Hello,

We rent robots by the week to colleges, development labs and small assembly shops. We now want a two-armed humanoid upper body on a height-adjustable column and a castor base, 200 a year. It works indoors at 10 to 35 °C, all day, for people who don't own it and don't spare it.

Each arm must hold 5 kg in the fingers at full stretch. From shoulder to tool flange we need at least 540 mm, with 1.4 m/s there. The elbow must be free to move aside while the hand stays put. Behind the hand, the straight forearm and wrist must pass a 110 mm square opening. No cable may hang outside the arms. Please include five-finger hands, but our customers' own tools must fit too: ISO 9409-1-31.5-4-M5, with 24 V, 2.5 A and RS-485. The head needs a depth camera and must turn at least 75 degrees each way.

Our drivers push the robot through doors, so it may be 750 mm wide at most, castors included, and weigh 120 kg at most. At its lowest setting it must stay under 1,550 mm for our vans. One person must be able to raise it by at least 250 mm without power, and it must never drop.

With both arms stretched out and loaded, a 50 N push at shoulder height must not tip it over.

It runs from an ordinary 220 V, 10 A socket and may draw 1,500 W at peak. When somebody presses the stop button, or the power fails, the arms must stay up. After a stop, it must be possible to push an arm away by hand.

Our technicians change damaged arms themselves, with ordinary hand tools. An arm with its hand may weigh 10 kg at most, so that one person can lift it.

Regards,
Rental fleet manager

# The design

**What the arms have to hold**

An elbow that moves while the hand stays put takes seven axes: three at the shoulder, one at the elbow, one forearm twist and two at the wrist. I set 265 mm from shoulder to elbow, 277 to the wrist and 60 to the flange, 602 in all. The fingers hold a load 90 mm further out.

At the shoulder the load asks 5 x 9.81 x 0.692 = 34 N m. I estimate another 21 for arm and hand, so 55 N m. At the elbow it is 5 x 9.81 x 0.427 = 21, plus about 8, so 29 N m. The upper arm's twist sees the same with the elbow bent. The load lies 150 mm beyond the wrist and 30 to the side, which gives 7.5 N m, or about 8.4 with the hand.

**Three sizes of hollow joint**

Cables must stay inside, so the arms' drives are hollow: strain-wave reducer, ring motor, brake, two encoders, torque sensor and drive board round one tube. Planetary gearboxes would bring backlash, which a 692 mm arm magnifies. Housed catalogue reducers are 10 to 14 mm wider, too wide for a 64 mm wrist barrel. The reducers and motors are therefore made to order.

Rated joint torque is motor torque x (ratio + 1) x 0.65:

- Large, 80 mm across, for the first two shoulder axes: 0.8 x 121 x 0.65 = 62.9, rated at 62 N m, against 55.
- Medium, 70 mm, for arm twist and elbow: 0.42 x 121 x 0.65 = 33 N m against 29.
- Small, 56 mm, for forearm, wrist and head: 0.14 x 101 x 0.65 = 9.2 N m against 8.4.

The reducers bear 64, 51 and 14 N m on average. The large motor's magnets are 46 x 17 mm, so its air gap works at 2 x 0.8 / (π x 0.046² x 0.017) = 14 kPa. That is plausible for a closed motor, but a heat run must confirm it. At 150 degrees/s the shoulder motor turns at 3,025 rpm.

**A wrist that passes the opening**

A small module is 66 mm long. Mounted on the wrist's tilt axis, beside a barrel that reaches 31 mm from the middle, it would stick out to 97 mm. So the tilt module lies across the forearm, 91 mm above the wrist, and works through a parallel link. The second wrist module fills the barrel.

The link's lever is 20 mm, or 14.1 at 45 degrees. At the 23 N m peak it carries 23 / 0.0141 = 1,630 N. The weakest section, through an eye, has 16 mm², so it sees about 100 MPa. The 6 mm pins see more: 1,630 N x 3 mm bends the crank's, bored for M3, to about 250 MPa, and its fatigue has yet to be worked out. The link is 42CrMo4. Wrist fork and tool bracket have thin webs and are 7075-T6.

**Links and forks**

Upper arm and forearm are hollow, with seats inside. At 400 of each a year I sand-cast them in A356 round cores and mill the seats. Solid die cores could not be drawn past the bulkheads, and milling from billet can't reach the hollows. Shoulder yoke and elbow fork are cast the same way. Casting asks for draft and walls of about 3.5 mm.

Yoke and elbow fork are each driven from one cheek. A single cheek would twist under a side load, so the other carries a slim crossed-roller bearing: 70 x 81 x 5 mm at the shoulder, 60 x 71 x 5 at the elbow.

**A column that cannot drop**

Torso, head, arms, hands and load weigh about 43 kg, or 425 N. A gas spring set for that would push up with about 190 N once an arm and both loads were off. I choose a bought Tr16x4 screw with bevel gearbox and load brake, rated 1,200 N. Its hand crank needs 75 turns for 300 mm.

The 100 mm square column slides over a fixed 70 mm post on eight acetal pads. Pad levels lie 188 mm apart, so both arms' 110 N m and the push put about 810 N on a pad. Shims leave about 0.1 mm of play, and two clamp levers then draw the column onto a plate on the foot. Post, foot and column are 6063 extrusions: constant sections with screw ports, cord bay and T-slots built in.

**Keeping it upright**

The four castors stand on a 540 mm circle, so the nearest tipping edge is 191 mm from the middle. Loaded, the robot weighs 110 kg, or 1,079 N. The arms' 110 N m moves its centre of gravity by 102 mm. As a worst case I let both arms point at that edge: 89 mm remain, worth 96 N m. The push, at most 1,303 mm up, takes 65.

Half of that weight is the 600 x 25 mm steel base plate, at 55 kg. At 15 mm thick only 55 N m would remain. A wider base could be lighter, but would use up the room at doors. On its wheels the robot needs one all the same, as the check below shows.

**Torso, head and covers**

A frame of dowelled 6061 plates carries the shoulder mounts, so the covers carry no arm load. The shells are moulded in PC-ABS, 3 mm thick at the torso. Thermoformed ones would need glued bosses and trimmed openings. Moulding asks for draft, and for 3.5 degrees where the mould's halves shut on each other. The head turns on a small module; its tilt is set by hand against friction washers.

**Power, cables and the stop**

A bought 48 V, 31 A supply sits in an earthed box on the foot. A spiral cord inside the post follows the column. In the arms, power and data run from board to board through the joints' bores and a hollow pivot at the wrist, with a separate lead to the tool flange.

The brakes close without power. Before friction they hold 0.85 x 121 = 103, 0.5 x 121 = 60.5 and 0.2 x 101 = 20 N m, all above the loads. After a stop, one button per arm opens that arm's brakes while it is held.

Hands, controller, camera, castors, lift and safety relay are bought too.

**Building and changing an arm**

Modules are built and calibrated first, then wrist, forearm and upper arm. Stand, frame and electronics tray follow, then front shell, controller, back shell, head, arms and hands. To remove an arm, the technician lifts the shoulder caps with a blade, loosens two set screws, draws out the idle bearing on its hub, unplugs the leads, and then unscrews and withdraws the second shoulder module. The twist modules and the last wrist module lie deep, and are bench jobs.

**Check against the brief**

- Load: the calculated torques suffice at every arm joint with the forearm as drawn, but this is not yet shown for the longer one below. Reserves of about 10 to 14% prove little while the masses of arm and hand and the drives' efficiency are estimates: all must be measured, and stronger drives fitted where the torque falls short. The fingers' grip on 5 kg and all-day heat at 35 °C are to be tested, and the life of reducers and leads worked out. Fork and bracket strength at peak also needs a load test.
- Reach and speed: met, 602 mm and 2.62 x 0.602 = 1.58 m/s.
- Free elbow, enclosed cables: met, with seven axes and all leads inside the links and joints.
- Opening: met, about 92 x 91 mm with the wrist straight.
- Tool flange with its supply, five-finger hands: met, with four M5 on a 31.5 mm circle, RS-485 and 24 V fused at 3 A. Customers' tools need the socket's matching plug.
- Head: met, 90 degrees each way, with a depth camera.
- Width: met, 662 mm with all castors turned out.
- Mass: 100 kg as drawn, and about 112 with the larger base below. The battery and the longer forearm come on top, so it has to be weighed against the 120.
- Height: met, 1,380 mm at the lowest, with 300 mm of travel by hand. The lift's load brake keeps it from dropping.
- Tipping: met with the castors' feet down. On wheels turned inward, 37 mm from their pivots, only 56 N m remain, which misses the 65. The castor circle must grow to 600 mm and the base plate to 660: the robot is then 722 mm wide and weighs about 112 kg, or 122 loaded, which leaves (212 - 37 - 92) mm x 1,197 N = 99 N m. The model below has neither this nor the changes named after it, and can't be released without them all. Sudden stops of loaded arms are to be tested.
- Mains: the 10 A socket suits. The supply's full 1,488 W plus its losses would exceed 1,500 W, so the controller must limit the whole 48 V load to 1,300 W; so far it only keeps each arm under 12 A. At an efficiency of 90% that draws 1,444 W; to be tested.
- Arms staying up: met by the brakes. The stop button itself is a separate bought unit that comes in the box: a red latching button with two break contacts and a reset button, on a 3 m lead that plugs into the back. Unplugged, it stops the robot too.
- Freeing an arm: possible while mains is on, but the push that the geared joints need is to be tested. The arm also sinks then, slowed only by friction and its shorted motors; how fast it does so with 5 kg has to be worked out. With mains dead the buttons do nothing. A small 24 V battery must then feed an arm's drive boards and brakes, but only while that arm's button is held; the battery's size and place have to be worked out.
- Arm change: not met yet, and to be tested. Hex keys, a blade and a hook free the arm, but its leads pass the shoulder module's bore only without their plug housings, which must come off and go on again. In-line plugs under the shoulder cap must let that module come out with its own leads; whether plugs for the arm's current fit there has to be worked out. The arm is estimated under 9 kg with its hand; to be weighed.

Three weak spots remain. The gap between wrist barrel and fork closes to a few millimetres, and only the force limit protects a finger there. Fork and link must grow until 25 mm stay free at every tilt, enough for a finger; the longer forearm's torques and tipping then have to be worked out again. The arm joints and the head's turn have no hard stops of their own. These must be added before release, as an arm pushed by hand could tear its leads. The wrist has the smallest torque reserve, so heavier hands cut the payload.

design.py (build123d, millimetres) builds the pieces and their assembly, and ends with product, the parts list, where each made piece names the folder of its shop programs. Its other words: bodies: what moves as one, the first standing still; joins: how the copies of a body hold; joints: a tree, each at 0 in the pose drawn; stops: copies that meet at the end of a range; loops: pins that close a linkage; couples: gears, screws, belts and cables; cables: drawn only; order: each copy with the way it comes from, and how far; show: about six seconds of the product at work; yearly: how many are made in a year; spec: the ratings, loads, sizes and flows of such a product; drives: what moves each axis; tools: tool points with their payload. Part 1 of 5:

FILE: design.py
"""Dual-arm humanoid upper body on a hand-set column and a caster base."""

import math
from bisect import bisect
from functools import cache
from itertools import accumulate
from types import SimpleNamespace as Sizes

from build123d import *


CUT, KEEP = Mode.SUBTRACT, Mode.INTERSECT
PITCH = {2.5: 0.45, 3: 0.5, 4: 0.7, 5: 0.8, 6: 1, 8: 1.25, 10: 1.5, 12: 1.75}
CLEAR = {2.5: 2.9, 3: 3.4, 4: 4.5, 5: 5.5, 6: 6.6, 8: 9}
SINK = {2.5: 4.8, 3: 6.5, 4: 7.8, 5: 9.5, 6: 11}  # counterbores for cap screws
LEAD, SLIP, BOND, TIGHT, SEAM, STOCK = 0.5, 0.04, 0.06, 0.02, 0.3, 2  # lead-in, pilot play, glue gap, press, cover gap, casting stock
DRAFT = math.tan(math.radians(0.8))  # on moulded faces
SHUT = math.radians(3.5)  # on the sides of an opening where a mould's halves shut on each other


def circle(d, count, start=0):
    return [(d / 2 * math.cos(a), d / 2 * math.sin(a)) for a in (math.radians(start + 360 * k / count) for k in range(count))]


def grid(us, vs):
    return [(u, v) for u in us for v in vs]


def both(v):
    return (-v, v)


def mirrored(points):
    """An outline from its half on the + side."""
    return [*points, *((-u, *rest) for u, *rest in points[::-1])]


# ---- Stand
CASTER_H, CASTER_CIRCLE, CASTER_TRAIL, WHEEL_D, WHEEL_W = 82, 540, 37, 47, 22
BASE_D, BASE_T, BASE_EDGE = 600, 25, 2.5  # steel, 55 kg: it keeps the robot upright with both arms out and loaded
BASE_TOP, BASE_BREAK = CASTER_H + BASE_T, 0.5  # its lower edge and its open holes are broken
WEIGHT_HOLES = grid(both(90), (130, 210))  # M10, for the optional counterweight
FOOT_W, FOOT_WALL, FOOT_H, DUCT_W, DUCT_Y, DUCT_WALL = 111, 4, 333, 72, -78, 6
FOOT_BREAK = 0.4  # its sawn ends are deburred inside and out
PARTITION, FOOT_NOTCH = 2, (26, 22)  # a wall parts the lead's bay from the column, and is notched below the column's lowest reach
BRACKET_W, BRACKET_H, BRACKET_L, BRACKET_DOWN, BRACKET_ACROSS = 14, 27, 80, both(28), grid(both(10), [9])
POST_W, POST_WALL, POST_H, POST_PORTS = 70, 4, 576, grid(both(27), both(27))  # fixed guide inside the column
PAD_D, PAD_PEG, PAD_LEVELS, PAD_SHIM = 54, 10, (358, 546), 0.5  # shims of 0.1 to 1 take up the profiles' tolerance, to 0.1 of play
COLUMN_W, COLUMN_ROOM, COLUMN_H, GROOVES, COLUMN_PORTS = 100, 78, 550, both(25), grid(both(43), both(43))
SLOT_MOUTH, SLOT_LIP, SLOT_W, SLOT_DEEP = 6.2, 2.5, 11, 8  # T-slots for M6
# Two levers draw the column's back onto a plate on the foot, with 4 kN each, which takes all play out of the slide
CLAMP_W, CLAMP_T, CLAMP_Z, CLAMP_LEVERS, CLAMP_SCREWS, FOOT_BACK = 80, 23, (340, 620), [(GROOVES[0], 460), (GROOVES[1], 600)], grid(both(28), (356, 424)), 8
LEVER_STUD, LEVER_L, LEVER_FREE, WASHER_T, T_NUT = 32, 63, 180, 1.6, (10.4, 20, 4.5)
LIFT_RANGE, LIFT_LEAD, LIFT_TUBE, LIFT_TUBE_H, LIFT_FOOT = (-171, 129), 4, 25, 560, grid(both(7), [0])  # Tr16x4
GEARBOX_W, GEARBOX_H, GEARBOX_BOLTS, CRANK_Z, CRANK_R = 38, 26, grid(both(14), both(14)), 16.5, 70
GUARD_D, GUARD_L = 30, 340  # the gearbox's guard tube covers the screw at every height, and keeps the coiled lead centred in the post's mouth
WAIST_Z, WAIST_H, WAIST_D, WAIST_FLOOR, WAIST_LEAD = 854, 33, 170, 6, (-24.5, 0)
BOX_W, BOX_H, BOX_DEEP, BOX_Z, BOX_WALL, BOX_BACK, LID_T = 180, 280, 72, 302, 4, 4, 3
LID_SCREWS, BOX_SCREWS, BOX_LEAD = grid(both(79), both(129)), grid(both(20), both(90)), (0, -122)
SUPPLY_AT, SUPPLY_SIZE, SUPPLY_EARS, SUPPLY_FOOT = (-12, 2), (127, 216, 41), grid((-40, 50), both(114)), 8  # it stands clear of the vents, and its screws pass the foot
INLET_AT, INLET_CUT, BREATHERS, EARTHS = 38, (28, 48), both(13), grid([68], (-70, -95))  # the inlet is an IEC 60320 C14
# The 48 V lead is a sheathed spiral cord round the lift, drawn out to 2.4 to 3.7 times its closed length. Its two cores lie bare of the sheath only beyond its grips
LEAD_D, CORE_D, LEAD_HOLE, FOOT_LEAD, COIL_D, COIL_TURNS, COIL_TAIL = 9.5, 4.2, 14, (12, 13), 44, 24, 70

FLOOR_Z, FLOOR_T, FLOOR_HALF, FLOOR_BOLTS = WAIST_Z + WAIST_H, 10, 40, grid(both(46), both(26))
SIDE_X, SIDE_T, SIDE_FRONT, SIDE_BACK, SIDE_TOP, SIDE_KNEE, TOP_T = 70, 10, -58, 62, 1226, 950, 8
SIDE_BOLTS, TOP_BOLTS = grid(both(SIDE_X - SIDE_T / 2), both(28)), grid(both(SIDE_X - SIDE_T / 2), both(44))
FRAME_DOWEL, WAIST_DOWELS, SIDE_DOWELS, MOUNT_DOWEL, NECK_DOWEL = (4, 12), grid(both(46), [0]), grid(both(SIDE_X - SIDE_T / 2), both(16)), circle(106, 1, -90), circle(74, 1)
WAIST_SLOTS, SIDE_SLOTS = WAIST_DOWELS[1::2], SIDE_DOWELS[1::2]  # of each pair of dowels one locates in a round hole, and the other only clocks, in a slot
TRAY_T, TRAY_SCREWS, PORT_T, PORT_SCREWS = 2, grid(both(65), (965, 1105)), 2, grid(both(65), (993, 1095))
FRONT_SCREWS, PANEL_SCREWS = [*grid(both(113), [1076]), *grid(both(40), [1200])], [*grid(both(86), [975]), *grid(both(92), [1098])]
BACK_SCREWS = grid(both(65), (975, 1200))
FAN_AT, FAN_W, FAN_T, FAN_PITCH, DUCT_L = (25, 1030), 60, 15, 50, 36  # the right fan draws air in, the left one blows it out
TORSO = [(887, 87, -72, 72, 2.4), (915, 104, -86, 82, 2.6), (982, 126, -102, 94, 2.9), (1055, 142, -111, 100, 2.9), (1095, 146, -113, 102, 2.8),
         (1170, 139, -110, 102, 2.6), (1222, 132, -92, 94, 2.6), (1246, 127, -70, 80, 2.6), (1260, 112, -54, 66, 2.5), (1269, 84, -42, 56, 2.3), (1274, 50, -32, 48, 2.1)]
SHELL, WELL_WALL, BOSS_D = 3, 2.4, 8.4
PANEL = [(-64, 899, 10), (64, 899, 10), (101, 968, 40), (101, 1158, 30), (-101, 1158, 30), (-101, 968, 40)]
BROW, BROW_Y = [(-54, 1124, 12), (54, 1124, 12), (70, 1155, 3), (-70, 1155, 3)], -100
BAR_W, BAR_H, BAR_Z = 112, 19, 1142  # the bar that stands in the brow
SCOOP, SCOOP_Y = [(-70, 972, 8), (70, 972, 8), (64, 1008, 20), (-64, 1008, 20)], -84
LIGHT_Z, LIGHT_W, LIGHT_H, LIGHT_Y, LIGHT_SCREWS = 1098, 35, 7, -101, both(25)
COLLAR_D, COLLAR_X, COLLAR_L, COLLAR_T, COLLAR_R, COLLAR_BOLTS = 160, 140, 38, 2, 6, circle(88, 3, 90)
BEAD_Z, BEAD_W, BEAD_DEEP, BEAD_R = 10, 8, 1.5, 6  # the groove round each collar
MOUNT_D, MOUNT_FLANGE, MOUNT_T, MOUNT_PILOT, MOUNT_BOLTS = 96, 116, 8, 86, [*circle(106, 2, 20), *circle(106, 2, -20), *circle(106, 1, -70), *circle(106, 1, -110)]
# Ports: three RJ45, one HDMI, two USB 3.0 (x, z, width, height), the stop socket and the 30 mm hole
PORTS = [*((x, 1040, 16, 14) for x in (-26, 0, 26)), (-26, 1008, 16, 7), (2, 1008, 14, 7), (26, 1008, 14, 7)]
STOP_PORT, THROUGH_PORT, PORT_WINDOW = (26, 1086), (-18, 1086), (96, 150, 1061)
RELEASE_PORTS = grid(both(24), [1120])  # while its button is held, an arm's brakes open with the stop pressed
CONTROLLER_Z, CONTROLLER_SIZE, CONTROLLER_SCREWS = 1008, (110, 104, 52), grid(both(42), (966, 1056))
# The robot's own sockets are on the controller's top (x, y, width, depth): three RJ45 for EtherCAT, two USB 3.0, and a strip for 24 V, two RS-485 lines, the stop signal and the two buttons
INNER_PORTS = {"EtherCAT": [(x, 30, 16, 14) for x in (4, 23, 42)], "USB": [(x, 36, 14, 7) for x in (-36, -18)], "strip": [(28, 50, 40, 8)]}
BUS_Z, BUS_SIZE, BUS_HOLES, BUS_GAP = 1078, (100, 70), grid(both(44), both(29)), 8
BUS_PLUGS = {"left": (24, -28), "right": (-24, -28), "neck": (0, -28), "supply": (11, 27), "Contactor": (-9, 27), "Converter": (32, 27), "Stop relay": (-43, 12),
             "Controller": (43, -3), "Brake resistor": (32, 7), "light": (32, -6), "release": (-43, -15), "left fan": (43, 20), "right fan": (-43, -4)}  # y is down on the robot
TRAY_LEAD, TRAY_HOLE, LIGHT_PLUG = (26, 1126), 12, (14, 0)
TRAY_UNITS = {"Stop relay": (-38, 994, 24, 64, 56), "Contactor": (-4, 994, 36, 64, 50), "Converter": (36, 994, 36, 64, 24), "Brake resistor": (0, 1160, 30, 64, 16)}
GROMMETS = {"Post": (LEAD_HOLE, LEAD_D, POST_WALL), "Box": (LEAD_HOLE, 10, BOX_BACK + DUCT_WALL), "Tray": (TRAY_HOLE, 9, TRAY_T), "Blind": (30, 0, PORT_T), "Forearm": (9, 6.5, 6)}  # hole, bore, wall

# ---- Neck and head. Rows as for the torso
NECK_Y, NECK_Z, NECK_D, NECK_MOUNT_D, NECK_BOLTS, NECK_COVER_D = 8, 1300, 74, 64, circle(74, 4, 45), 116
NOD_Z, NOD_RANGE, NOD_FLAT, NOD_PIN, STOP_D, FRICTION_T = 1350, (-25, 10), 29, 17, 5, 1
NOD_SHIM, NOD_SPRING, CLIP_Z = 0.5, 0.75, 70  # two disc springs a side press with 385 N and hold 1.9 N m; the head asks 0.5
NOD_PINS = [(0, NOD_PIN), *circle(2 * NOD_PIN, 1, 90 - sum(NOD_RANGE))]  # left and right: the two cheeks are alike, so their slots are not
YAW_RANGE = (-90, 90)
HEAD = [(1314, 26, -80, 22, 2.2), (1326, 44, -88, 34, 2.2), (1346, 62, -97, 50, 2.2), (1372, 77, -104, 68, 2.2), (1402, 87, -109, 84, 2.2),
        (1440, 90, -111, 96, 2.2), (1466, 89, -109, 97, 2.2), (1494, 83, -101, 90, 2.2), (1519, 68, -84, 74, 2.2), (1551, 54, -68, 58, 2.1)]
HEAD_CROWN, HEAD_WALL, CREST, THROAT_HALF, THROAT_Y, NAPE_Z = 19, 3, 46, 43, -56, 1376
FACE = [(0, 1322, 0), (34, 1333, 0), (60, 1360, 0), (77, 1395, 0), (85, 1432, 0)]  # half of the face panel's jaw line
FACE_HEM = [(-77, 1324), (-65, 1333), (-53.5, 1350), (-48.5, 1366), (-45.5, 1392)]  # blunts the panel's hidden edge
FACE_TOP, FACE_Y, FACE_GAP, EYE_Z, EYE_W, EYE_H, EYE_Y = 1448, -46, 0.2, 1468, 110, 24, -86
EAR_Z, EAR_D, EAR_X = 1437, 66, 80
GATE_Z, GATE_RELIEF = EAR_Z + EAR_D / 2 - 1, (0.6, 3)  # each shell is gated under one ear's rim, where the other is relieved so deep and wide
EAR_RIBS, EAR_RIB_D, EAR_RIB_L = mirrored([(85.6, 1400), (84.3, 1394)]), 4.4, 16  # two under each ear, across the shells' seam
MICROPHONES, MICROPHONE_D, MICROPHONE_LEAN = mirrored([(17, -50, 1539), (7, -41, 1544)]), 1.5, 25  # sound holes in the crown, which lean forward
MICROPHONE_STRIP = (44, 19, 1.5)
CRADLE_T, CRADLE_R, CRADLE_TOP, CRADLE_HALF, CRADLE_WIDE, CHEEK_SCREWS = 3, 3, 1483, 26, 50, grid([43], both(16))
TAB_FRONT, TAB_BACK, TAB_HALF, TAB_TOP, TAB_SCREWS = -79, 66, 22, 1508, grid(both(15), [1500])  # they carry the two shells
CAMERA_Y, CAMERA_SIZE, CAMERA_SCREWS = -68, (90, 25, 25), both(14)

# ---- Joint modules: hollow strain-wave drives in three sizes. z = 0 is the reducer's front face. rated and peak are the motor's torque x (ratio + 1) x 0.65.
# The barrels are too slim for housed catalogue reducers, so these are built to order round full-length high-torque cups of size 20, 17 and 14. From the circular spline's
# face to the cup's boss they are 29.5, 27 and 23.5 long, and bear 64, 51 and 14 N m on average and 113, 70 and 36 at peak. Motors, brakes and encoders are made to order too
# hold is the brake's torque: through the gearing it holds more than the rated torque, and slips under the peak.
# The motors are thin rings of 20 poles. The large and the medium one fill the room inside the bolts, which pass them in the housing's ribs. stack is over the end turns
REAR_LARGE = dict(rear="large", cover=56, kit=44, brake_screw=3, shaft=20, bearing=27, seal=32, tube=14, way=11, spigot=24, ring=34, mouth=8.5, poles=6, wire=1.6, fan=24, sensors=(10.5, -11.5), vault=0)
REAR_SMALL = dict(rear="small", cover=44, kit=34, brake_screw=2.5, shaft=15, bearing=21, seal=27, tube=10, way=8, spigot=18, ring=26, mouth=6.5, poles=4, wire=1, fan=30, sensors=(10.3, -9.4), vault=2.6)
LARGE = Sizes(name="large", size=20, d=80, circle=73, bolt=(3, 60), bolts=8, tie=30, body=66, flange=62, rise=7.5, web=6.5, out=50, out_m=5, pilot=32, dowel=(3, 20), out_dowel=(4, 10),
              wave=50, teeth=7.5, spline=65, reducer=25.5, boss=3, sensor=4, foot=4.5, rib=20, flutes=range(0, 360, 45), stator=67, stack=20, slots=24, rotor=46, rim=4,
              ratio=120, motor=(0.8, 1.4), rated=62, peak=110, speed=150, brake=10, hold=0.85, **REAR_LARGE)
MEDIUM = Sizes(name="medium", size=17, d=70, circle=63, bolt=(3, 50), bolts=6, tie=30, body=56, flange=52, rise=7.5, web=6.5, out=42, out_m=4, pilot=30, dowel=(3, 20), out_dowel=(4, 10),
               wave=42, teeth=6.5, spline=55, reducer=23, boss=3, sensor=4, foot=7, rib=10, flutes=(0, 180, 240, 300), stator=57, stack=15, slots=24, rotor=40, rim=3.5,
               ratio=120, motor=(0.42, 0.9), rated=33, peak=70, speed=180, brake=8, hold=0.5, **REAR_LARGE)
SMALL = Sizes(name="small", size=14, d=56, circle=50, bolt=(2.5, 30), bolts=6, tie=20, body=44, flange=40, rise=6, web=4, out=32, out_m=3, pilot=24, dowel=(2.5, 16), out_dowel=(3, 6),
              wave=34, teeth=6, spline=44, reducer=19, boss=2.5, sensor=2.5, foot=3, rib=0, flutes=(), stator=40, stack=10, slots=24, rotor=29, rim=0,
              ratio=100, motor=(0.14, 0.36), rated=9.2, peak=23, speed=180, brake=8, hold=0.2, **REAR_SMALL)
BEARING_W, PRELOAD_T, END_WALL, READER_T, BOARD_T, BOARD_ROOM, COVER_T, SPIGOT_H, WEB = 4, 0.5, 5, 4, 1.6, 5, 1.2, 2, 6
MODULE_PLAY, BARREL_THREAD = 0.1, 7  # an anodised motor housing's play in its link's bore; the depth of the J7 module's blind threads
USB_D, SLIM_USB_D = 3.2, 2.4  # sheathed leads, each with its supply, return and data cores
WELL_D, POST_R = 5.3, 3.6  # the rear cover's screw wells, DIN 974 for M2.5, and the posts round them
BOARD_LIFT, BOARD_BOSS, WELL_FLOOR, LEADS_AT, LEADS_D, LEAD_SLOT, GRIP_BORE = 1.5, 5.5, 1.6, 60, 3.4, 10, 4.6  # the board stands on two bosses, with its chips underneath
DOWEL_IN, DOWEL_PLAY = 5, 0.01  # one dowel clocks each module in its link, and one each link on its output
DOWEL_SLOT = 0.4  # a dowel's slot is so much longer than wide; the one in the reducer's case is radial: the pilot alone centres it
SEAL_W, ROLLER, HUB_RIM, WAVE_HUB, VAULT_W = 4, 4, 1.2, (-2.5, -9), 9  # the input seal, the rollers' diagonal, the output flange's rim, the faces of the wave generator's hub, the slope of a cover's roof
CHANNEL_W, CHANNEL_BEHIND, CHANNEL_UNDER, RIBBON_T = 5, 1, 1.5, 0.5  # the torque sensor's flat lead passes behind and under the stator
END_TURN, STATOR_YOKE, ROTOR_WEB, ROTOR_HUB = 1.5, 2.5, 2, (1, 12)  # the coils' height over the iron, and the iron outside them; the magnet carrier's web, and its hub's wall and length
FLUTE_D, FLUTE_WALL = 80, 1.3  # flutes between the ribs lighten a motor housing and let the harness by
for m in (LARGE, MEDIUM, SMALL):
    m.front = -m.reducer - m.sensor  # the housing's front face
    m.heel = m.front - m.foot  # the back of its flange
    m.seat, m.tie_head = m.heel - m.rib, m.heel + m.tie + 0.5
    m.back = m.front - 2 - m.stack - END_WALL
    m.ledge = m.back + END_WALL + 0.5 + END_TURN * bool(m.rib)  # the stator's seat
    m.coils = m.stator - 2 * STATOR_YOKE
    m.recess = m.coils + 1 if m.rib else m.stator - 2
    m.reader = m.back - m.brake - READER_T
    m.board = m.reader - BOARD_LIFT
    m.top = m.board - BOARD_T  # the board's plug side
    m.lip = m.rise - m.web - 0.5  # the cup's mouth
    m.race, m.rollers = m.flange + 1, -m.reducer / 2 - 2
    m.end = m.back - m.brake - 1.8  # the rotor shaft's rear end
    m.hub_flats, m.wave_flats = m.shaft - 2, m.shaft + 0.8  # they drive the brake's hub and the wave generator
    m.mounting, m.output = circle(m.circle, m.bolts, 180 / m.bolts), circle(m.out, 6, 30)
    m.clock_angle = 720 / m.bolts
    m.clock, m.out_clock = circle(m.circle, 1, m.clock_angle), circle(m.out, 1, 120)
    m.ties, m.kit_screws, m.brake_screws, m.leads = circle(m.circle, 2), circle(m.kit, 2, 135), circle(m.kit, 3, 90), circle(m.kit - 2, 1, LEADS_AT)
    # each motor lead runs from its coil back into its hole in the board
    m.phases, m.coil_ends = ([circle(d, 1, 270 - k * m.fan)[0] for k in (1.5, 0.5, -0.5)] for d in (m.kit - 2, max(m.kit - 2, m.rotor + 3)))
    m.brake_plug = (m.leads[0][0] - 8, 1.2 - m.kit / 2)  # like sensors, on the board as seen from the rear

# ---- Arms. Each link is drawn hanging: +x outward, -y forward, its upper joint at the origin.
SHOULDER_X, SHOULDER_Z, UPPER_ARM, FOREARM, WRIST = 198, 1174, 265, 277, 60
POSE = {"left": (32, 0, -87, 85, 5, -1, 1), "right": (51, 15, 51, 129, 3, -1, 7)}
RANGES = [(-170, 170), (-10, 150), (-160, 160), (0, 140), (-160, 160), (-45, 45), (-45, 45)]  # beside the torso the controller stops J2 at -3
HOUSING_R, HOUSING_HALF, HOUSING_REACH = 45, 36, 55
# Rows: distance down the link, half width, front, back, fullness
# Forks: cheek radius, inner and outer face, edge radius, floor, base and its offset to the rear, bore, cap, the cable way's place and lean, and the rows of the blend to the base
YOKE = Sizes(r=48, inner=37, outer=51.5, edge=4, floor=47, base=58, offset=0, bore=81, cap=86, way=41.4, lean=4, joint=LARGE, next=MEDIUM,
             rows=[(0, 47.5, -46, 46, 4), (22, 50, -46.5, 46.5, 3.2), (42, 49, -47, 47, 2.4), (61, 47, -47, 47, 2)])
ELBOW = Sizes(r=41, inner=32, outer=46.5, edge=2.5, floor=43, base=63, offset=14, bore=71, cap=74, way=34.6, lean=7, joint=MEDIUM, next=SMALL,
              rows=[(0, 43.5, -38, 39, 4), (20, 45, -36, 45, 3.2), (42, 43.5, -30, 52, 2.4), (66, 40, -26, 54, 2)])
CAP_T, GAP, CAST_WALL, BULKHEAD = 2, 1, 3.5, 8
CAP_LEAD, CAP_ANGLE, CAP_SQUEEZE, PRY_GAP = 1.5, 20, 0.13, 0.8  # depth and angle of the lead-in for a cap's O-ring, its squeeze, the gap for a blade
IDLER_W, IDLER_RING, HUB_WALL, HUB_IN, HUB_NOSE = 5, 5.5, 1.25, 8, 5  # slim crossed-roller bearings in the idle cheeks, so that both cheeks carry
HUB_SET, HUB_GROOVE, SET_SCREW, HOOK_D = 4.5, (3.15, 0.5), (3, 5), 2.5  # two set screws bear in the hub's groove; with them loose, it is drawn out by two holes in its nose
WAY_D, WAY_BORE, WAY_W, WAY_DEEP = 7.5, 6.5, 8.5, 8  # cable ways: the hole, its liner's bore, and the groove in a fork's base
PLUG_D, PLUG_L, PLUG_AXIS = 4, 16, 2.6  # in-line plugs, which pass every bore and grip
SHIELD_T, SHIELD_HALF, SHIELD_REACH, SHIELD_PLAY = 1, 29, 33, 0.5  # the cover over the shoulder housing's screw wells
UPPER = [(57, 47, -47, 47, 2), (102, 46.5, -46, 51, 2.1), (135, 44, -40, 55, 2.3), (160, 40, -25, 57, 2.5), (184, 35, -7, 57, 2.7), (207, 30, 1, 55, 3),
         (232, 29, 0, 47, 3.2), (258, 28, -4, 36, 3.2)]
ELBOW_WAY = -32  # where the cable enters the elbow's ring, degrees
GRILLE, GRILLE_FRAME = (-160, 40, 52), (4, 1.2)  # middle, width and height of the vent on the upper arm's scoop; its frame's width, and height over the slats
LOWER = [(62, 40, -40, 40, 2), (110, 42, -41.5, 41.5, 2.2), (160, 45.5, -43, 43, 2.5), (200, 46, -43.5, 43.5, 2.6), (240, 46, -43.5, 43.5, 2.7), (300, 46, -43, 43, 2.8)]
# Wrist, measured from its centre toward the elbow
PRONG_IN, PRONG_OUT, PRONG_R, PRONG_NECK, FORK_GAP, FORK_BAR, FORK_BASE, FORK_HALF = {"+x": 35, "-x": 32}, 41, 28, 21, 57, 68, 129, 18
PRONG_BEARING, PRONG_FLANGE, TRUNNION_D = (12, 24, 6), 1.5, 12.01  # F6901 on a k5 journal
FORK_BOLTS, FORK_PILOT, FORK_LEAD, FORK_PLUG = grid(both(10), both(13)), 14, (-27, 0), (17.5, 0)
# The harness runs down a groove under the cover's tongue, through the hollow trunnion on J6's axis, and along a channel in the barrel; it is gripped at both ends, and only twists
PRONG_GROOVE, PRONG_FLOOR, PRONG_CLIP, TRUNNION_BORE, TRUNNION_WINDOW, BARREL_CHANNEL, BARREL_WAY_X, BARREL_GRIP = 10, 37.8, 48, 6.5, 5.5, 6.5, -24.1, (-17, 6)
TONGUE_R, CUFF, NOTCH, NOTCH_HALF, TONGUE_SCREWS, COVER_WALL = 23, 74, 114, 24, grid(both(12), [30]), 2.2
LINK_L, LINK_R, LINK_X, LINK_EYE, CRANK_T, CRANK_D = 91, 20, 28.5, 18, 4.5, 52  # the parallel link that tips the wrist, 1,630 N at most
PIN_D, BALL_D, BALL_SEAT, BALL_W, LINK_T = 6, 10, 14, 6, 4  # its eyes hold GE6 spherical bearings
CRANK_PIN = PIN_D - 0.01
LINK_WAY, LINK_WAY_AT, LINK_WAY_TOP = 15, (29, -24.5), 111  # milled room for the link's upper eye in the forearm
PEG_D, TRUNNION_PEG, STUD_PEG = 10, 8.5, 3.8  # trunnions and link stud are pressed into the barrel on these
TRUNNION_PEG_D = PEG_D + 0.03  # only this fit holds a trunnion, also in a warm barrel
STUD_FLANGE, STUD_T, STUD_SCREWS, PIN_WASHER = 24, 2.5, grid([0], both(8)), (7, 3.2, 0.5)  # the stud's screwed flange takes the pin's moment; the crank's pin is in one with it
BARREL_D, BARREL_BACK, BARREL_BOSS, DISC_Y, DISC_T, DISC_D, TOOL_D, TOOL_T, TOOL_NECK = 64, -35, 31, 37, 8, 62, 56, 9, 36
TOOL_WAY, TOOL_GROOVE, TOOL_LOOP = DISC_Y + 3.4, 3.2, 21.5  # the tool lead runs down inside the bracket, and is potted in a groove to its socket
TOOL_PILOT_H, TOOL_SOCKET_D, TOOL_SOCKET_H, TOOL_PLUG_D = 4, 14, 3, 9
CAPS = {"Shoulder": (YOKE.cap, YOKE.bore, 1.5), "Elbow": (ELBOW.cap, ELBOW.bore, 1.5), "Wrist": (DISC_D, DISC_D - 8, 1)}  # outside, bore, O-ring's cord
TOOL_BOLTS, TOOL_PILOT, TOOL_DOWEL = circle(31.5, 4, 45), 20, (-15.75, 0)  # ISO 9409-1-31.5-4-M5
ADAPTER_D, ADAPTER_H, HAND_SCREW_Z, HAND_CLOCK = 43, 10, -5, 30
PALM = [(12, 23, -20, 20, 2.2), (24, 35, -20, 19, 3), (48, 38, -19, 18, 4), (84, 38, -13, 17, 4), (100, 38, -9, 15, 4)]
KNUCKLE, FINGERS, FINGER_W, PHALANX, FINGERTIP, CURL = 107, (-28.5, -9.5, 9.5, 28.5), 16, 44, 42, (85, 88)
THUMB_AT, THUMB_POSE, THUMB_L = (27, -29, -34), (40, 20), 46
PALM_SEAM, PALM_SCREWS, GRIP = -3, grid([6], (-48, -88)), (0, -30, -90)  # the seam of the back's cover, its screws, and where the fingers hold a load


# ---- Sketches and features
def corners(points):
    """Edges round (u, v) points; a third value rounds that corner, or chamfers it if negative."""
    ends = []
    for k, (u, v, *size) in enumerate(points):
        here = Vector(u, v)
        a, b = ((Vector(*points[j % len(points)][:2]) - here).normalized() for j in (k - 1, k + 1))
        size, half = size[0] if size else 0, math.radians(a.get_angle(b)) / 2
        back = size / math.tan(half) if size > 0 else -size
        crown = here + (a + b).normalized() * (size / math.sin(half) - size) if size > 0 else None
        ends.append((here + a * back, crown, here + b * back))
    edges = []
    for (start, crown, end), after in zip(ends, ends[1:] + ends[:1]):
        if crown is not None:
            edges.append(Edge.make_three_point_arc(start, crown, end))
        elif (end - start).length > 1e-6:
            edges.append(Edge.make_line(start, end))
        if (after[0] - end).length > 1e-6:
            edges.append(Edge.make_line(end, after[0]))
    return edges


def outline(points):
    return Face(Wire(corners(points)))


def disc(d, at=(0, 0)):
    return Pos(*at) * Face(Wire.make_circle(d / 2))


def rect(w, h, r=0, at=(0, 0)):
    return outline([(at[0] + u * w / 2, at[1] + v * h / 2, r) for u, v in ((-1, -1), (1, -1), (1, 1), (-1, 1))])


def span(u0, u1, v0, v1, r=0):
    return rect(abs(u1 - u0), abs(v1 - v0), r, ((u0 + u1) / 2, (v0 + v1) / 2))


ACROSS = {"x": Plane.YZ, "y": Plane.XZ, "z": Plane.XY}  # sketches are in (y, z), (x, z) and (x, y)
WAY = {"+x": Vector(1, 0, 0), "-x": Vector(-1, 0, 0), "+y": Vector(0, 1, 0), "-y": Vector(0, -1, 0), "+z": Vector(0, 0, 1), "-z": Vector(0, 0, -1)}


def prism(sketch, axis, a, b):
    return Solid.extrude(Pos(WAY["+" + axis] * a) * (ACROSS[axis].location * sketch), WAY["+" + axis] * (b - a))


def pad(sketches, axis, a, b, mode=Mode.ADD):
    """Extrudes one sketch, or several, along an axis from a to b."""
    faces = [Pos(WAY["+" + axis] * min(a, b)) * (ACROSS[axis].location * s) for s in (sketches if isinstance(sketches, list) else [sketches])]
    extrude(faces, abs(b - a), dir=WAY["+" + axis], mode=mode)


def drafted(sketch, axis, a, b, slope=DRAFT):
    """A ruled solid along an axis. sketch(g) is the outline grown by g, which rises from nothing at a by the slope."""
    wire = lambda level: (Pos(WAY["+" + axis] * level) * (ACROSS[axis].location * sketch(slope * abs(level - a)))).outer_wire()
    return Solid.make_loft([wire(a), wire(b)], ruled=True)


def slot(w, h, r, at=(0, 0)):
    return lambda g: rect(w + 2 * g, h + 2 * g, r + g, at)


def grown(points, by=0):
    """A convex outline with rounded corners."""
    return lambda g: Face(outline(points).outer_wire().offset_2d(by + g)) if by + g else outline(points)


def section_of(profile):
    return Plane.XZ.location * outline([(d / 2, *rest) for d, *rest in profile])


def lathe(profile, at=Location(), mode=Mode.ADD):
    """Revolves (diameter, z) points about the z of a place."""
    revolve(at * section_of(profile), Axis.Z.located(at), mode=mode)


def spun(profile):
    return Solid.revolve(section_of(profile), 360, Axis.Z)


def sleeve(outer, inner, a, b, edge=0):
    return [(inner, a, -edge * bool(inner)), (outer, a, -edge), (outer, b, -edge), (inner, b, -edge * bool(inner))]


def cone(d, length, bore=0):
    """A moulded boss or well, from its narrow end."""
    return spun([(bore, 0), (d, 0), (d + 2 * DRAFT * length, length), (max(0, bore - 1.4 * DRAFT * length), length)])


def spots(way, level, points=((0, 0),), x=None):
    """Places on the face that looks that way."""
    origins = [ACROSS[way[1]].from_local_coords(p) + WAY["+" + way[1]] * level for p in points]
    return [Plane(o, WAY[x] if x else ACROSS[way[1]].x_dir, WAY[way]).location for o in origins]


def spot(way, level, point=(0, 0), x=None):
    return spots(way, level, [point], x)[0]


def on(place, z, points, under=False):
    """Places in a pattern on the plane z of another place, looking up or down."""
    return [place * Pos(*p, z) * Rot(180 * under, 0, 0) for p in points]


def sink(places, profile):
    tool = spun(profile)
    add([p * tool for p in places], mode=CUT)


def holes(places, d, depth, lead=0):
    sink(places, [(0, 0), *([(d + 2 * lead, 0), (d, -lead)] if lead else [(d, 0)]), (d, -depth), (0, -depth)])


def tapped(places, m, depth):
    """Blind threads, with the tap drill's run-out."""
    core, run = round(m - PITCH[m] + 0.001, 2 if m < 3 else 1), depth + 2 * PITCH[m]
    sink(places, [(0, 0), (m, 0), (m, -depth), (core, -depth), (core, -run), (0, -run - 0.18 * core)])


def doweled(places, d, depth, tight=False, blind=False):
    """Reamed holes: a dowel is pressed into the tight ones, and slides into the others. Blind ones end in the drill's point."""
    size = d - TIGHT if tight else d + DOWEL_PLAY
    sink(places, [(0, 0), (size, 0), (size, -depth), (0, -depth - 0.3 * d * blind)])


def dowel_slots(points, d, depth, angle=0):
    """Through a plate that lies on z = 0; each points at the other dowel of its pair."""
    wide = d + SLIP
    pad([Pos(*at) * Rot(0, 0, angle) * rect(wide + DOWEL_SLOT, wide, wide / 2) for at in points], "z", 0, depth, CUT)


def counterbored(places, m, depth, head):
    """Clearance holes under screw heads that bear at the places."""
    sink(places, [(0, head), (SINK[m], head), (SINK[m], 0), (CLEAR[m], 0), (CLEAR[m], -depth), (0, -depth)])


def countersunk(places, m, depth, above=0.01):
    head = 2.24 * m
    sink(places, [(0, above), (head, above), (head, 0), (CLEAR[m], (CLEAR[m] - head) / 2), (CLEAR[m], -depth), (0, -depth)])


# ---- Lofts
def section(x, y0, y1, z0, z1, n, mid, slope, side):
    """The outline across X at x: y0 to y1 wide at height mid, z0 to z1 high. n: 2 an ellipse, 6 nearly square. Both halves lean in from mid by the draft."""
    y, half, edges = (y0 + y1) / 2, (y1 - y0) / 2, []
    for high in (z1 - mid, z0 - mid):
        lean = min(slope * abs(high), 0.6 * half)
        turns = [k * math.pi / 400 for k in range(401)]
        rise = [abs(math.sin(t)) ** (2 / n) if 0 < k < 400 else 0 for k, t in enumerate(turns)]
        fine = [Vector(x, y + (half - lean * r) * math.copysign(abs(math.cos(t)) ** (2 / n), math.cos(t)), mid + high * r) for t, r in zip(turns, rise)]
        run = [0, *accumulate((b - a).length for a, b in zip(fine, fine[1:]))]
        stops = [(bisect(run, s := run[-1] * k / 12) - 1, s) for k in range(1, 12)]
        points = [fine[0], *(fine[i] + (fine[i + 1] - fine[i]) * ((s - run[i]) / (run[i + 1] - run[i])) for i, s in stops), fine[-1]]
        ways = [Vector(0, -lean, way * high).normalized() * (run[-1] / 12) for way in (1, -1)]
        edges.append(Edge.make_spline(points, ways, parameters=list(range(13)), scale=False))
    return Wire([edges[side < 0], Edge.make_line((x, y0, mid), (x, y1, mid))] if side else edges)


def domed(row, depth):
    """Rows that close an end over depth."""
    x, y0, y1, z0, z1, n, mid = row
    y = (y0 + y1) / 2
    return [(x + depth * (1 - math.sqrt(1 - f * f)), y + (y0 - y) * f, y + (y1 - y) * f, mid + (z0 - mid) * f, mid + (z1 - mid) * f, n, mid) for f in (0.08, 0.2, 0.35, 0.5, 0.65, 0.8)]


def even(rows):
    """Rows at even steps, on curves that pass through the given ones and never overshoot them."""
    steps = [math.hypot(b[0] - a[0], max(abs(v - u) for u, v in zip(a[1:5], b[1:5]))) for a, b in zip(rows, rows[1:])]
    rates = [[(v - u) / h for u, v in zip(a, b)] for a, b, h in zip(rows, rows[1:], steps)]
    slopes = [rates[0], *([2 * p * q / (p + q) if p * q > 0 else 0 for p, q in zip(a, b)] for a, b in zip(rates, rates[1:])), rates[-1]]
    out, count = [], min(max(round(sum(steps) / 14), 8), 36)
    for i in range(count):
        s, k = i * sum(steps) / (count - 1), 0
        while k < len(steps) - 1 and s > steps[k]:
            s, k = s - steps[k], k + 1
        t, h = s / steps[k], steps[k]
        out.append([(1 + 2 * t) * (1 - t) ** 2 * a + t * (1 - t) ** 2 * h * p + t * t * (3 - 2 * t) * b + t * t * (t - 1) * h * q for a, b, p, q in zip(rows[k], rows[k + 1], slopes[k], slopes[k + 1])])
    return out


def body(rows, at, wall=0.0, dome=0, side=0, draft=0.0):
    """A smooth solid along the X of a plane, through rows (x, y0, y1, z0, z1, n, mid). With wall: the room inside, which runs 1 past open ends. side: one half only."""
    if wall:
        slope = lambda k, i: (rows[min(k + 1, len(rows) - 1)][i] - rows[max(k - 1, 0)][i]) / (rows[min(k + 1, len(rows) - 1)][0] - rows[max(k - 1, 0)][0])
        rows = [(r[0], *(r[i] + wall * math.hypot(1, slope(k, i)) * (1 if i % 2 else -1) for i in range(1, 5)), r[5], r[6] - side) for k, r in enumerate(rows)]
        rows = [(rows[0][0] - 1, *rows[0][1:]), *rows[1:-1], (rows[-1][0] + (-wall if dome else 1), *rows[-1][1:])]
    if dome:
        rows = rows[:-1] + domed(rows[-1], wall - dome * 1.5)[::-1]
    return Solid.make_loft([at * section(*r, math.tan(math.radians(draft)), side) for r in even(rows)])


def limb(rows, wall=0.0, draft=2.0):
    """A link that hangs down z, parted on x = 0."""
    return body([(s, front, back, -half, half, n, 0) for s, half, front, back, n in rows], Plane((0, 0, 0), (0, 0, -1), (1, 0, 0)), wall, draft=draft)


def upright(rows, side, wall=0.0, dome=0):
    """The front or rear half of a body that stands up z, parted on y = 0."""
    return body([(z, -half, half, front, back, n, 0) for z, half, front, back, n in rows], Plane((0, 0, 0), (0, 0, 1), (0, 1, 0)), wall, dome, side, 1.0)


# ---- Standard parts
HEADS = {2.5: (4.5, 2), 3: (5.5, 2.5), 4: (7, 3), 5: (8.5, 4), 6: (10, 5), 8: (13, 6)}  # ISO 4762: head and key
BUTTONS = {3: (5.7, 1.65, 2), 4: (7.6, 2.2, 2.5), 5: (9.5, 2.75, 3)}  # ISO 7380: head, height and key
LOCK_NUTS = {4: (7, 3.2, 5), 5: (8, 4.7, 6.2)}  # ISO 10511: flats, hexagon's height, height
CLINCH_NUTS = {3: (4.2, 6.3, 1.5), 4: (5.4, 7.9, 2)}  # shank, body, height


def hexagon(flats):
    return outline(circle(flats / math.cos(math.pi / 6), 6))


def make_cap_screw(m, length):
    head, key = HEADS[m]
    with BuildPart() as p:
        lathe([(0, -length), (m, -length, -0.12 * m), (m, 0), (head, 0), (head, m, -0.1 * m), (0, m)])
        pad(hexagon(key), "z", 0.45 * m, m, CUT)
    return p.part


def make_button_screw(m, length):
    head, high, key = BUTTONS[m]
    with BuildPart() as p:
        lathe([(0, -length), (m, -length, -0.12 * m), (m, 0), (head, 0), (head, 0.15 * high), (0.8 * head, 0.7 * high), (0.5 * head, high), (0, high)])
        pad(hexagon(key), "z", 0.4 * high, high, CUT)
    return p.part


def make_sunk_screw(m, length):
    with BuildPart() as p:
        lathe([(0, -length), (m, -length, -0.1 * m), (m, -0.62 * m), (2.24 * m, 0), (0, 0)])
        pad(hexagon(BUTTONS[m][2]), "z", -0.44 * m, 0, CUT)
    return p.part


def make_set_screw(m, length):
    with BuildPart() as p:
        lathe([(0, -length), (m, -length, -0.12 * m), (m, 0), (0, 0)])
        pad(hexagon(m / 2), "z", -2, 0, CUT)
    return p.part


def make_tapping_screw(d, length):
    with BuildPart() as p:
        lathe([(0, -length), (0.2 * d, -length), (d, 0.8 * d - length), (d, 0), (1.9 * d, 0), (1.9 * d, 0.83 * d, -0.3 * d), (0, 0.83 * d)])
        pad([rect(d, 0.2 * d), rect(0.2 * d, d)], "z", 0.4 * d, d, CUT)
    return p.part


def make_shoulder_screw(d, length, m, thread, head, high):
    """z = 0 is the shoulder."""
    with BuildPart() as p:
        lathe([(0, -thread), (m, -thread, -0.4), (m, 0), (d - SLIP, 0), (d - SLIP, length), (head, length), (head, length + high, -0.3), (0, length + high)])
        pad(hexagon(d / 2), "z", length, length + high, CUT)
    return p.part


def make_ring(outer, inner, high, edge=0):
    with BuildPart() as p:
        lathe(sleeve(outer, inner, 0, high, edge))
    return p.part


def make_dowel(d, length):
    return make_ring(d, 0, length, d / 10)


def make_clinch_nut(m):
    shank, outer, high = CLINCH_NUTS[m]
    with BuildPart() as p:
        lathe([(m, -0.9), (shank, -0.9), (shank, 0), (outer, 0), (outer, high), (m, high)])
    return p.part


def make_race(bore, outside, width, outer, flange=0):
    """One ring of a ball bearing; the balls and shields go with the outer one."""
    split = bore + 0.32 * (outside - bore)
    with BuildPart() as p:
        lathe(sleeve(outside, split + 0.1, 0, width, 0.2) if outer else sleeve(split, bore, 0, width, 0.2))
        if outer and flange:
            lathe(sleeve(outside + 2.5, outside - 1, width - flange, width))
    return p.part


def make_roller_race(bore, outside, width, outer):
    """One ring of a crossed-roller bearing; the rollers go with the outer one, and run in the inner one's V."""
    split, deep, middle = bore + 0.4 * (outside - bore), 0.2 * width, width / 2
    play = 0.1 * outer
    raceway = [(split + play, 0), (split + play, middle - deep), (split + play - 2 * deep, middle), (split + play, middle + deep), (split + play, width)]
    side = outside if outer else bore
    with BuildPart() as p:
        lathe([*raceway, (side, width, -0.2), (side, 0, -0.2)])
    return p.part


def make_lock_nut(m):
    flats, high, top = LOCK_NUTS[m]
    with BuildPart() as p:
        pad(hexagon(flats), "z", 0, high)
        lathe([(0, high), (0.94 * flats, high), (0.8 * flats, top), (0, top)])
        holes([spot("+z", top)], m, top)
    return p.part


def make_o_ring(bore, cord):
    with BuildPart() as p:
        Torus((bore + cord) / 2, cord / 2)
    return p.part


def make_liner(outer, inner, length):
    """A plastic tube that keeps a cable off the metal; its flared end bears on z = 0."""
    with BuildPart() as p:
        lathe([(inner, -length), (outer - BOND, -length), (outer - BOND, 0), (outer + 2, 0), (outer + 2, 0.5), (inner, 0.5, 0.45)])
    return p.part


def make_grommet(hole, inner, wall):
    """It grips a wall that lies from z = 0 down."""
    with BuildPart() as p:
        lathe([(inner, -wall - 1.5, 0.4 * bool(inner)), (hole + 1.6, -wall - 1.5, -0.6), (hole + 1.6, -wall), (hole, -wall), (hole, 0), (hole + 2.5, 0), (hole + 2.5, 1.5, 0.6), (inner, 1.5, 0.4 * bool(inner))])
    return p.part


def make_gland():
    with BuildPart() as p:
        lathe([(0, -8), (16, -8), (16, 3.5), (15.2, 3.5), (15.2, 5.5), (21.2, 5.5), (21.2, 25, 5), (0, 25)])
        pad(hexagon(19), "z", 0, 3.5)
        holes([spot("+z", 25)], LEAD_D, 33)
    return p.part


def make_disc_spring():
    with BuildPart() as p:
        lathe([(8.2, 0), (16, NOD_SPRING - 0.6), (16, NOD_SPRING), (8.2, 0.6)])
    return p.part


def make_cable_clip():
    """A P-clip; its screw stands at the origin."""
    with BuildPart() as p:
        pad([span(-4.5, 10, 0, 2), disc(9, (10, 4.5))], "y", -4.5, 4.5)
        pad(disc(7, (10, 4.5)), "y", -4.5, 4.5, CUT)
        holes([spot("+z", 2)], CLEAR[3], 2)
    return p.part

def make_flat_clip():
    """It is stuck on z = 0, and squeezes a harness that lies flat along y."""
    with BuildPart() as p:
        pad(span(*both(PRONG_GROOVE / 2 - 0.1), 0, 3.2, 0.3), "y", -4, 4)
        pad(span(-3.9, 3.9, 0.45, 2.35, 0.5), "y", -4, 4, CUT)
    return p.part


def make_lead_plug():
    """Both halves of an in-line plug lie along x in their holder, which is stuck on z = 0."""
    half = PLUG_L / 2
    with BuildPart() as p:
        pad(rect(half, PLUG_D + 1.2), "z", 0, 0.5)
        pad([rect(2, PLUG_D + 1.2, 0, (x, 0)) for x in both(half / 2 - 1)], "z", 0, PLUG_AXIS + 1)
        lathe([(0, -half), (PLUG_D, -half, -0.5), (PLUG_D, -0.3), (PLUG_D - 0.6, 0), (PLUG_D, 0.3), (PLUG_D, half, -0.5), (0, half)], spot("+x", 0, (0, PLUG_AXIS)))
    return p.part


def shaft_flats(across, a, b):
    """Two flats on a shaft along z."""
    pad([span(-20, 20, s * across / 2, s * 20) for s in both(1)], "z", a, b, CUT)


def flatted_bore(d, across, a, b):
    pad(disc(d) & rect(2 * d, across + BOND), "z", a, b, CUT)


# ---- Joint module
def make_bearing_ring(m):
    """The reducer's light case: aluminium, round the steel outer race of its crossed-roller bearing."""
    step, wide = m.lip - m.teeth - 1, m.dowel[0] + DOWEL_PLAY
    with BuildPart() as p:
        lathe([(m.spline + 0.4, 0), (m.d - SLIP, 0, -LEAD), (m.d - SLIP, -m.reducer), (m.race, -m.reducer), (m.race, m.rollers - ROLLER / 2), (m.race + ROLLER, m.rollers),
               (m.race, m.rollers + ROLLER / 2), (m.race, step), (m.spline + 0.4, step)])
        holes(spots("+z", 0, m.mounting), CLEAR[m.bolt[0]], m.reducer)
        pad(Rot(0, 0, m.clock_angle) * rect(wide + DOWEL_SLOT, wide, wide / 2, (m.circle / 2, 0)), "z", -m.reducer, 0, CUT)
        counterbored(spots("+z", m.tie_head, m.ties), m.bolt[0], m.reducer, 6)
    return p.part


def make_flexspline(m):
    """The toothed cup, with its diaphragm, its boss and the clamp ring that holds the input seal."""
    floor, bore = 0.5 - m.reducer, m.shaft + 5
    with BuildPart() as p:
        lathe([(bore, -m.reducer - m.boss), (m.seal, -m.reducer - m.boss), (m.seal, -m.reducer), (m.wave + 1.2, -m.reducer, 1), (m.wave + 1.2, m.lip), (m.wave + 0.2, m.lip), (m.wave + 0.2, floor, 0.5),
               (m.seal + 3, floor), (m.seal + 3, floor + SEAL_W), (m.seal, floor + SEAL_W), (m.seal, floor), (bore, floor)])
    return p.part


def make_input_seal(m):
    """Its lip runs on the rotor shaft, and keeps the grease out of motor and brake."""
    floor, land = 0.5 - m.reducer, m.shaft + 4
    with BuildPart() as p:
        lathe([(land + 2, floor), (m.seal, floor), (m.seal, floor + SEAL_W), (m.seal - 2, floor + SEAL_W), (m.seal - 2, floor + 1), (land + 3, floor + 1), (land + 1, floor + 3.5), (land, floor + 3)])
    return p.part


def make_circular_spline(m):
    """The reducer's output: the web that the next link is screwed to, the circular spline, and behind it the bearing's inner ring with the rollers."""
    race, back, end = m.race - 0.1, m.lip - m.teeth, m.rollers - ROLLER
    with BuildPart() as p:
        lathe([(m.pilot, m.rise - m.web), (m.pilot, m.rise - HUB_RIM, -0.3), (m.pilot + 3.2, m.rise - HUB_RIM), (m.pilot + 3.2, m.rise), (m.flange, m.rise, -LEAD), (m.flange, -0.5), (m.spline, -0.5),
               (m.spline, back - 0.5), (race, back - 0.5), (race, m.rollers + ROLLER / 2), (race + ROLLER, m.rollers), (race, m.rollers - ROLLER / 2), (race, end), (m.wave + 2.4, end),
               (m.wave + 2.4, back), (m.wave + 1.4, back), (m.wave + 1.4, m.rise - m.web)])
        holes(spots("+z", m.rise, m.output), m.out_m, m.web)
        doweled(spots("+z", m.rise, m.out_clock), m.out_dowel[0], m.web, tight=True)
    return p.part


def make_wave_generator(m):
    """Cam and flexible bearing; the output flange reaches into its recess."""
    (front, rear), back = WAVE_HUB, m.lip - m.teeth
    with BuildPart() as p:
        lathe([(0, rear), (m.shaft + 7, rear), (m.shaft + 7, back), (m.wave, back, -0.3), (m.wave, m.lip, -0.3), (m.pilot + 0.8, m.lip), (m.pilot + 0.8, front), (0, front)])
        flatted_bore(m.shaft + 2, m.wave_flats, *WAVE_HUB)
    return p.part


def make_torque_sensor(m):
    """The reducer's closed rear plate, a diaphragm with strain gauges. Its hub holds the cup's boss, and its spigot centres the motor housing."""
    bore, hub, dish = m.shaft + 5, -m.reducer - m.boss, -m.reducer - 0.5
    with BuildPart() as p:
        lathe([(bore, hub), (m.seal, hub), (m.seal, dish), (m.race, dish), (m.race, -m.reducer), (m.d - SLIP, -m.reducer), (m.d - SLIP, m.front), (m.stator, m.front), (m.stator, m.front - 1, -0.3), (bore, m.front - 1)])
        holes(spots("+z", -m.reducer, m.mounting + m.ties), CLEAR[m.bolt[0]], m.sensor)
        doweled(spots("+z", -m.reducer, m.clock), m.dowel[0], m.sensor)
    return p.part


def motor_housing_profile(m):
    floor, relief = m.back + END_WALL, m.bearing - 2
    body, foot = m.body - MODULE_PLAY, m.d - MODULE_PLAY
    return [(relief, m.back), (body, m.back, -LEAD), (body, m.seat), (foot, m.seat, -0.3), (foot, m.front, -0.3), (m.stator + BOND, m.front, -LEAD),
            (m.stator + BOND, m.ledge), (m.recess, m.ledge), (m.recess, floor), (m.bearing - TIGHT / 2, floor, -0.3), (m.bearing - TIGHT / 2, floor - BEARING_W), (relief, floor - BEARING_W)]


def lead_holes(m, face, z, depth):
    """For the three motor leads, and for those of brake and sensors."""
    holes(on(face, z, m.phases, True), m.wire + 1, depth)
    holes(on(face, z, m.leads, True), LEADS_D, depth)


def lead_channel(m):
    """From the leads' hole to the back of the stator, and under it: the radii of each step's two ends, and its floor."""
    inner, outer, floor = m.kit / 2 - 1, m.stator / 2 + CHANNEL_BEHIND - CHANNEL_W / 2, m.back + END_WALL - CHANNEL_UNDER
    if m.rib:
        return [(inner, outer, m.ledge - CHANNEL_BEHIND), (inner, outer - STATOR_YOKE, floor)]
    return [(inner, outer, m.ledge), (inner, outer, floor)]


def flute_centres(m):
    return [circle(m.stator + 2 * FLUTE_WALL + FLUTE_D, 1, angle)[0] for angle in m.flutes]


def make_motor_housing(m):
    r, lean = CHANNEL_W / 2, math.dist(m.phases[0], m.coil_ends[0])
    ways = [((x + u) / 2, (y + v) / 2) for (x, y), (u, v) in zip(m.phases, m.coil_ends)]
    with BuildPart() as p:
        lathe(motor_housing_profile(m))
        for inner, outer, floor in lead_channel(m):
            pad(Rot(0, 0, LEADS_AT) * span(inner - r, outer + r, -r, r, r), "z", floor, m.front, CUT)
        for at in flute_centres(m):
            pad(disc(FLUTE_D, at), "z", m.seat, m.heel, CUT)
        holes(spots("+z", m.front, m.mounting), CLEAR[m.bolt[0]], m.foot + m.rib)
        holes(spots("+z", m.front, m.ties), m.bolt[0], m.foot)
        doweled(spots("+z", m.front, m.clock), m.dowel[0], m.foot + m.rib)
        holes(spots("-z", m.back, m.brake_screws), m.brake_screw, END_WALL + 0.5)
        holes(spots("-z", m.back, ways), m.wire + 1 + lean, END_WALL + 0.5)
        holes(spots("-z", m.back, m.leads), LEADS_D, END_WALL + 0.5)
    return p.part


def make_stator(m):
    """Wound teeth in a laminated ring. The two larger ones stand on their iron, with the end turns clear of the housing."""
    low, mean, bore = m.back + END_WALL + 0.5, (m.stator + m.rotor) / 2 - 1, m.rotor + 0.8
    high = low + m.stack
    with BuildPart() as p:
        lathe(sleeve(m.stator, bore, m.ledge, high - (m.ledge - low), 0.4))
        if m.rib:
            lathe([(bore, low, -0.4), (m.coils, low, 1), (m.coils, high, 1), (bore, high, -0.4)])
        pad([Rot(0, 0, 360 * k / m.slots) * rect((m.stator - m.rotor) / 2 - 1.5, 1.5, at=(mean / 2 - 1, 0)) for k in range(m.slots)], "z", low, high, CUT)
    return p.part


def make_magnet_ring(m):
    """The two larger ones have their magnets on a steel rim, which a web joins to the hub."""
    low, long, bore = m.back + END_WALL + 0.5 + END_TURN, m.stack - 2 * END_TURN, m.shaft + 4 + BOND
    middle, hub, rim = Pos(0, 0, low + long / 2), bore + 2 * ROTOR_HUB[0], m.rotor - 2 * m.rim if m.rim else bore
    with BuildPart() as p:
        lathe(sleeve(m.rotor, rim, low, low + long, 0.3))
        if m.rim:
            lathe(sleeve(rim, hub, *both(ROTOR_WEB / 2)), middle)
            lathe(sleeve(hub, bore, *both(ROTOR_HUB[1] / 2), 0.3), middle)
    return p.part


def journals(m):
    """What is ground on the rotor shaft: its two bearing seats, k5, and the land for magnet ring and seal. Diameter, from, to."""
    return [(m.shaft + 0.01, m.back - 1, m.back + END_WALL), (m.shaft + 4, m.back + END_WALL + 1, WAVE_HUB[1]), (m.shaft + 0.01, -2, 2)]


def rotor_shaft_profile(m, stock=0):
    """From the rear: encoder ring, brake hub, bearing, magnet ring, seal, wave generator, bearing."""
    d, end, floor, bore, seat = m.shaft, m.end, m.back + END_WALL, m.tube + 1, journals(m)[0][0] + stock
    return [(bore, end), (d - 2 - BOND, end, -0.2), (d - 2 - BOND, end + 1.3), (d - 1 - BOND, end + 1.3, -0.2), (d - 1 - BOND, m.back - 1), (seat, m.back - 1, -0.2 - stock / 2), (seat, floor),
            (d + 1.6, floor), (d + 1.6, floor + 1), (d + 4 + stock, floor + 1, -0.3 - stock / 2), (d + 4 + stock, WAVE_HUB[1], -0.4 - stock / 2), (d + 2 - BOND, WAVE_HUB[1]), (d + 2 - BOND, -3), (d + 1.4, -2),
            (seat, -2), (seat, 2, -0.3 - stock / 2), (bore, 2)]


def make_rotor_shaft(m):
    with BuildPart() as p:
        lathe(rotor_shaft_profile(m))
        shaft_flats(m.hub_flats, m.end, m.back - 1)
        shaft_flats(m.wave_flats, WAVE_HUB[1], 2)
    return p.part


def output_flange_profile(m):
    """It is bonded in the reducer's web, and carries the link's spigot, the centre tube and the rotor's front bearing.
    A wave spring in front of that bearing preloads both, and retaining compound then sets its outer ring."""
    top, rim, seat, floor = m.rise + SPIGOT_H, m.rise - HUB_RIM, m.bearing + BOND / 2, 2 + PRELOAD_T
    return [(seat, -2, -0.3), (m.pilot - SLIP, -2, -0.3), (m.pilot - SLIP, rim), (m.pilot + 3, rim), (m.pilot + 3, rim + 1, -0.3), (m.spigot - SLIP, rim + 1), (m.spigot - SLIP, top, -LEAD),
            (m.way, top, -0.3), (m.way, top - 1), (m.tube + BOND, top - 1), (m.tube + BOND, floor, -0.3), (seat, floor)]


def make_output_flange(m):
    with BuildPart() as p:
        lathe(output_flange_profile(m))
    return p.part


def centre_tube_length(m):
    return m.rise + SPIGOT_H - 1 - (m.reader + 0.5)


def make_centre_tube(m):
    """Shields the cables from the rotor, and brings the output angle to the rear. It is bonded in a centring jig."""
    return make_ring(m.tube, m.way, centre_tube_length(m))


def make_bore_liner(m):
    return make_liner(m.way, m.way - 0.8, centre_tube_length(m) + 1)


def make_preload_spring(m):
    return make_ring(m.bearing - 0.2, m.bearing - 3, PRELOAD_T)


# The rear parts stand on z = 0; all but the brake are shared by the large and the medium module.
REARWARD = Rot(180, 0, 0)


def make_brake(m):
    with BuildPart() as p:
        lathe([(m.ring + 1, 0), (m.cover - 4, 0), (m.cover - 4, m.brake), (m.shaft + 4, m.brake), (m.shaft + 4, 4.2), (m.ring + 1, 4.2)])
        counterbored(on(REARWARD, 4 - m.brake, m.brake_screws, True), m.brake_screw, m.brake, m.brake)
        holes(on(REARWARD, -m.brake, m.kit_screws, True), 2.5, 6)
        lead_holes(m, REARWARD, -m.brake, m.brake)
    return p.part


def make_brake_disc(m):
    with BuildPart() as p:
        lathe([(0, 1), (m.ring, 1), (m.ring, 4), (m.shaft + 3.6, 4), (m.shaft + 3.6, m.brake - 1), (0, m.brake - 1)])
        flatted_bore(m.shaft - 1, m.hub_flats, 1, m.brake)
    return p.part


def make_encoder_reader(m):
    top = READER_T + BOARD_LIFT
    with BuildPart() as p:
        lathe(sleeve(m.cover - 4, m.ring + 1, 0, READER_T))
        pad([disc(BOARD_BOSS, at) for at in from_rear(m.kit_screws)], "z", READER_T, top)
        holes(on(REARWARD, -top, m.kit_screws, True), CLEAR[2.5], top)
        lead_holes(m, REARWARD, -READER_T, READER_T)
    return p.part


def make_encoder_ring(m, on_motor):
    return make_ring(m.ring, m.shaft - 2 if on_motor else m.tube + BOND, 1.3)


def from_rear(points):
    return [(x, -y) for x, y in points]


def make_drive_board(m):
    """Its two power plugs lie on x and its two bus plugs on y, all four with their mouths to the bore."""
    with BuildPart() as p:
        lathe(sleeve(m.cover - 4, m.way + 1, 0, BOARD_T))
        holes(spots("+z", BOARD_T, from_rear(m.kit_screws)), 2.7, BOARD_T)
        holes(spots("+z", BOARD_T, from_rear(m.leads)), LEADS_D, BOARD_T)
    return p.part


def make_lead_grip(m):
    """It sits in the board's bore and grips the harness inside the centre tube, so that twist and rubbing end before the bend to the plugs."""
    hole, nose = m.way + 1, m.way - 1.4
    with BuildPart() as p:
        lathe([(GRIP_BORE, -6), (nose, -6, -0.4), (nose, -1.6), (hole + 1.2, -0.6), (hole + 1.2, 0), (hole, 0), (hole, 1), (hole - 1.2, 1), (GRIP_BORE, -2)])
    return p.part


COVER_RIM = SEAM - SMALL.brake - READER_T - BOARD_LIFT - BOARD_T


def rear_cover_slots(m):
    """A slot in each side of the skirt lets the harness in under the roof, which keeps it off all that turns behind."""
    return [drafted(slot(6, LEAD_SLOT, 0.5, (s * m.cover / 2, 0)), "z", BOARD_ROOM, COVER_RIM - 1, math.tan(SHUT)) for s in both(1)]


def rear_cover_wells(m):
    return [at * cone(WELL_D, BOARD_ROOM) for at in spots("+z", WELL_FLOOR, from_rear(m.kit_screws))]


def rear_cover_window(m):
    """The plugs go in and come out through it."""
    return drafted(slot(2 * m.mouth + 1, 2 * m.mouth + 1, 2), "z", BOARD_ROOM - 0.5, BOARD_ROOM + COVER_T + 1)


def vault(m, z):
    """All below a cover's roof. The small one falls to both sides, to lie across the forearm."""
    r = m.cover / 2
    return prism(outline(mirrored([(r, -50), (r, z - m.vault), (r - VAULT_W, z)])), "x", -r, r)


def make_rear_cover(m):
    """z = 0 is the board's top; two posts hold the board down."""
    top, posts = BOARD_ROOM + COVER_T, from_rear(m.kit_screws)
    room = (spun([(0, COVER_RIM), (m.cover - 3, COVER_RIM), (m.cover - 3.6, BOARD_ROOM), (0, BOARD_ROOM)]) & vault(m, BOARD_ROOM)).solid()
    corners = [e for e in room.faces().filter_by(GeomType.CONE).edges() if e.bounding_box().min.Z > 0]
    with BuildPart() as p:
        lathe([(0, COVER_RIM), (m.cover - 0.4, COVER_RIM), (m.cover - 1, top, 0.8), (0, top)])
        add(room.fillet(COVER_T / 2, corners), mode=CUT)
        post = drafted(lambda g: outline([(m.kit / 2 - POST_R - g, v * (POST_R + g), POST_R - 0.1 + g) for v in both(1)] + [(m.cover / 2 - 1.4, v * (POST_R + g)) for v in both(-1)]), "z", 0, BOARD_ROOM + 0.5)
        add([Rot(0, 0, math.degrees(math.atan2(y, x))) * post for x, y in posts])
        add(vault(m, top), mode=KEEP)
        add([*rear_cover_slots(m), *rear_cover_wells(m), rear_cover_window(m)], mode=CUT)
        holes(spots("+z", WELL_FLOOR, posts), CLEAR[2.5], 3)
    return p.part


def under(m, seat, depth):
    """The bore, threads and dowel hole for a module that is put in from its output side."""
    holes(on(seat, m.seat, [(0, 0)]), m.body, depth, LEAD)
    holes(on(seat, m.seat, m.mounting), m.bolt[0], depth)
    doweled(on(seat, m.seat, m.clock), m.dowel[0], depth, tight=True)


def before(m, seat):
    """The threads and dowel hole for a module that is put in from its rear."""
    holes(on(seat, 0, m.mounting, True), m.bolt[0], m.rise)
    doweled(on(seat, 0, m.clock, True), m.dowel[0], m.rise, tight=True)


# ---- Where the modules sit in their links
J1_SEAT = spot("+x", -HOUSING_REACH - LARGE.rise)
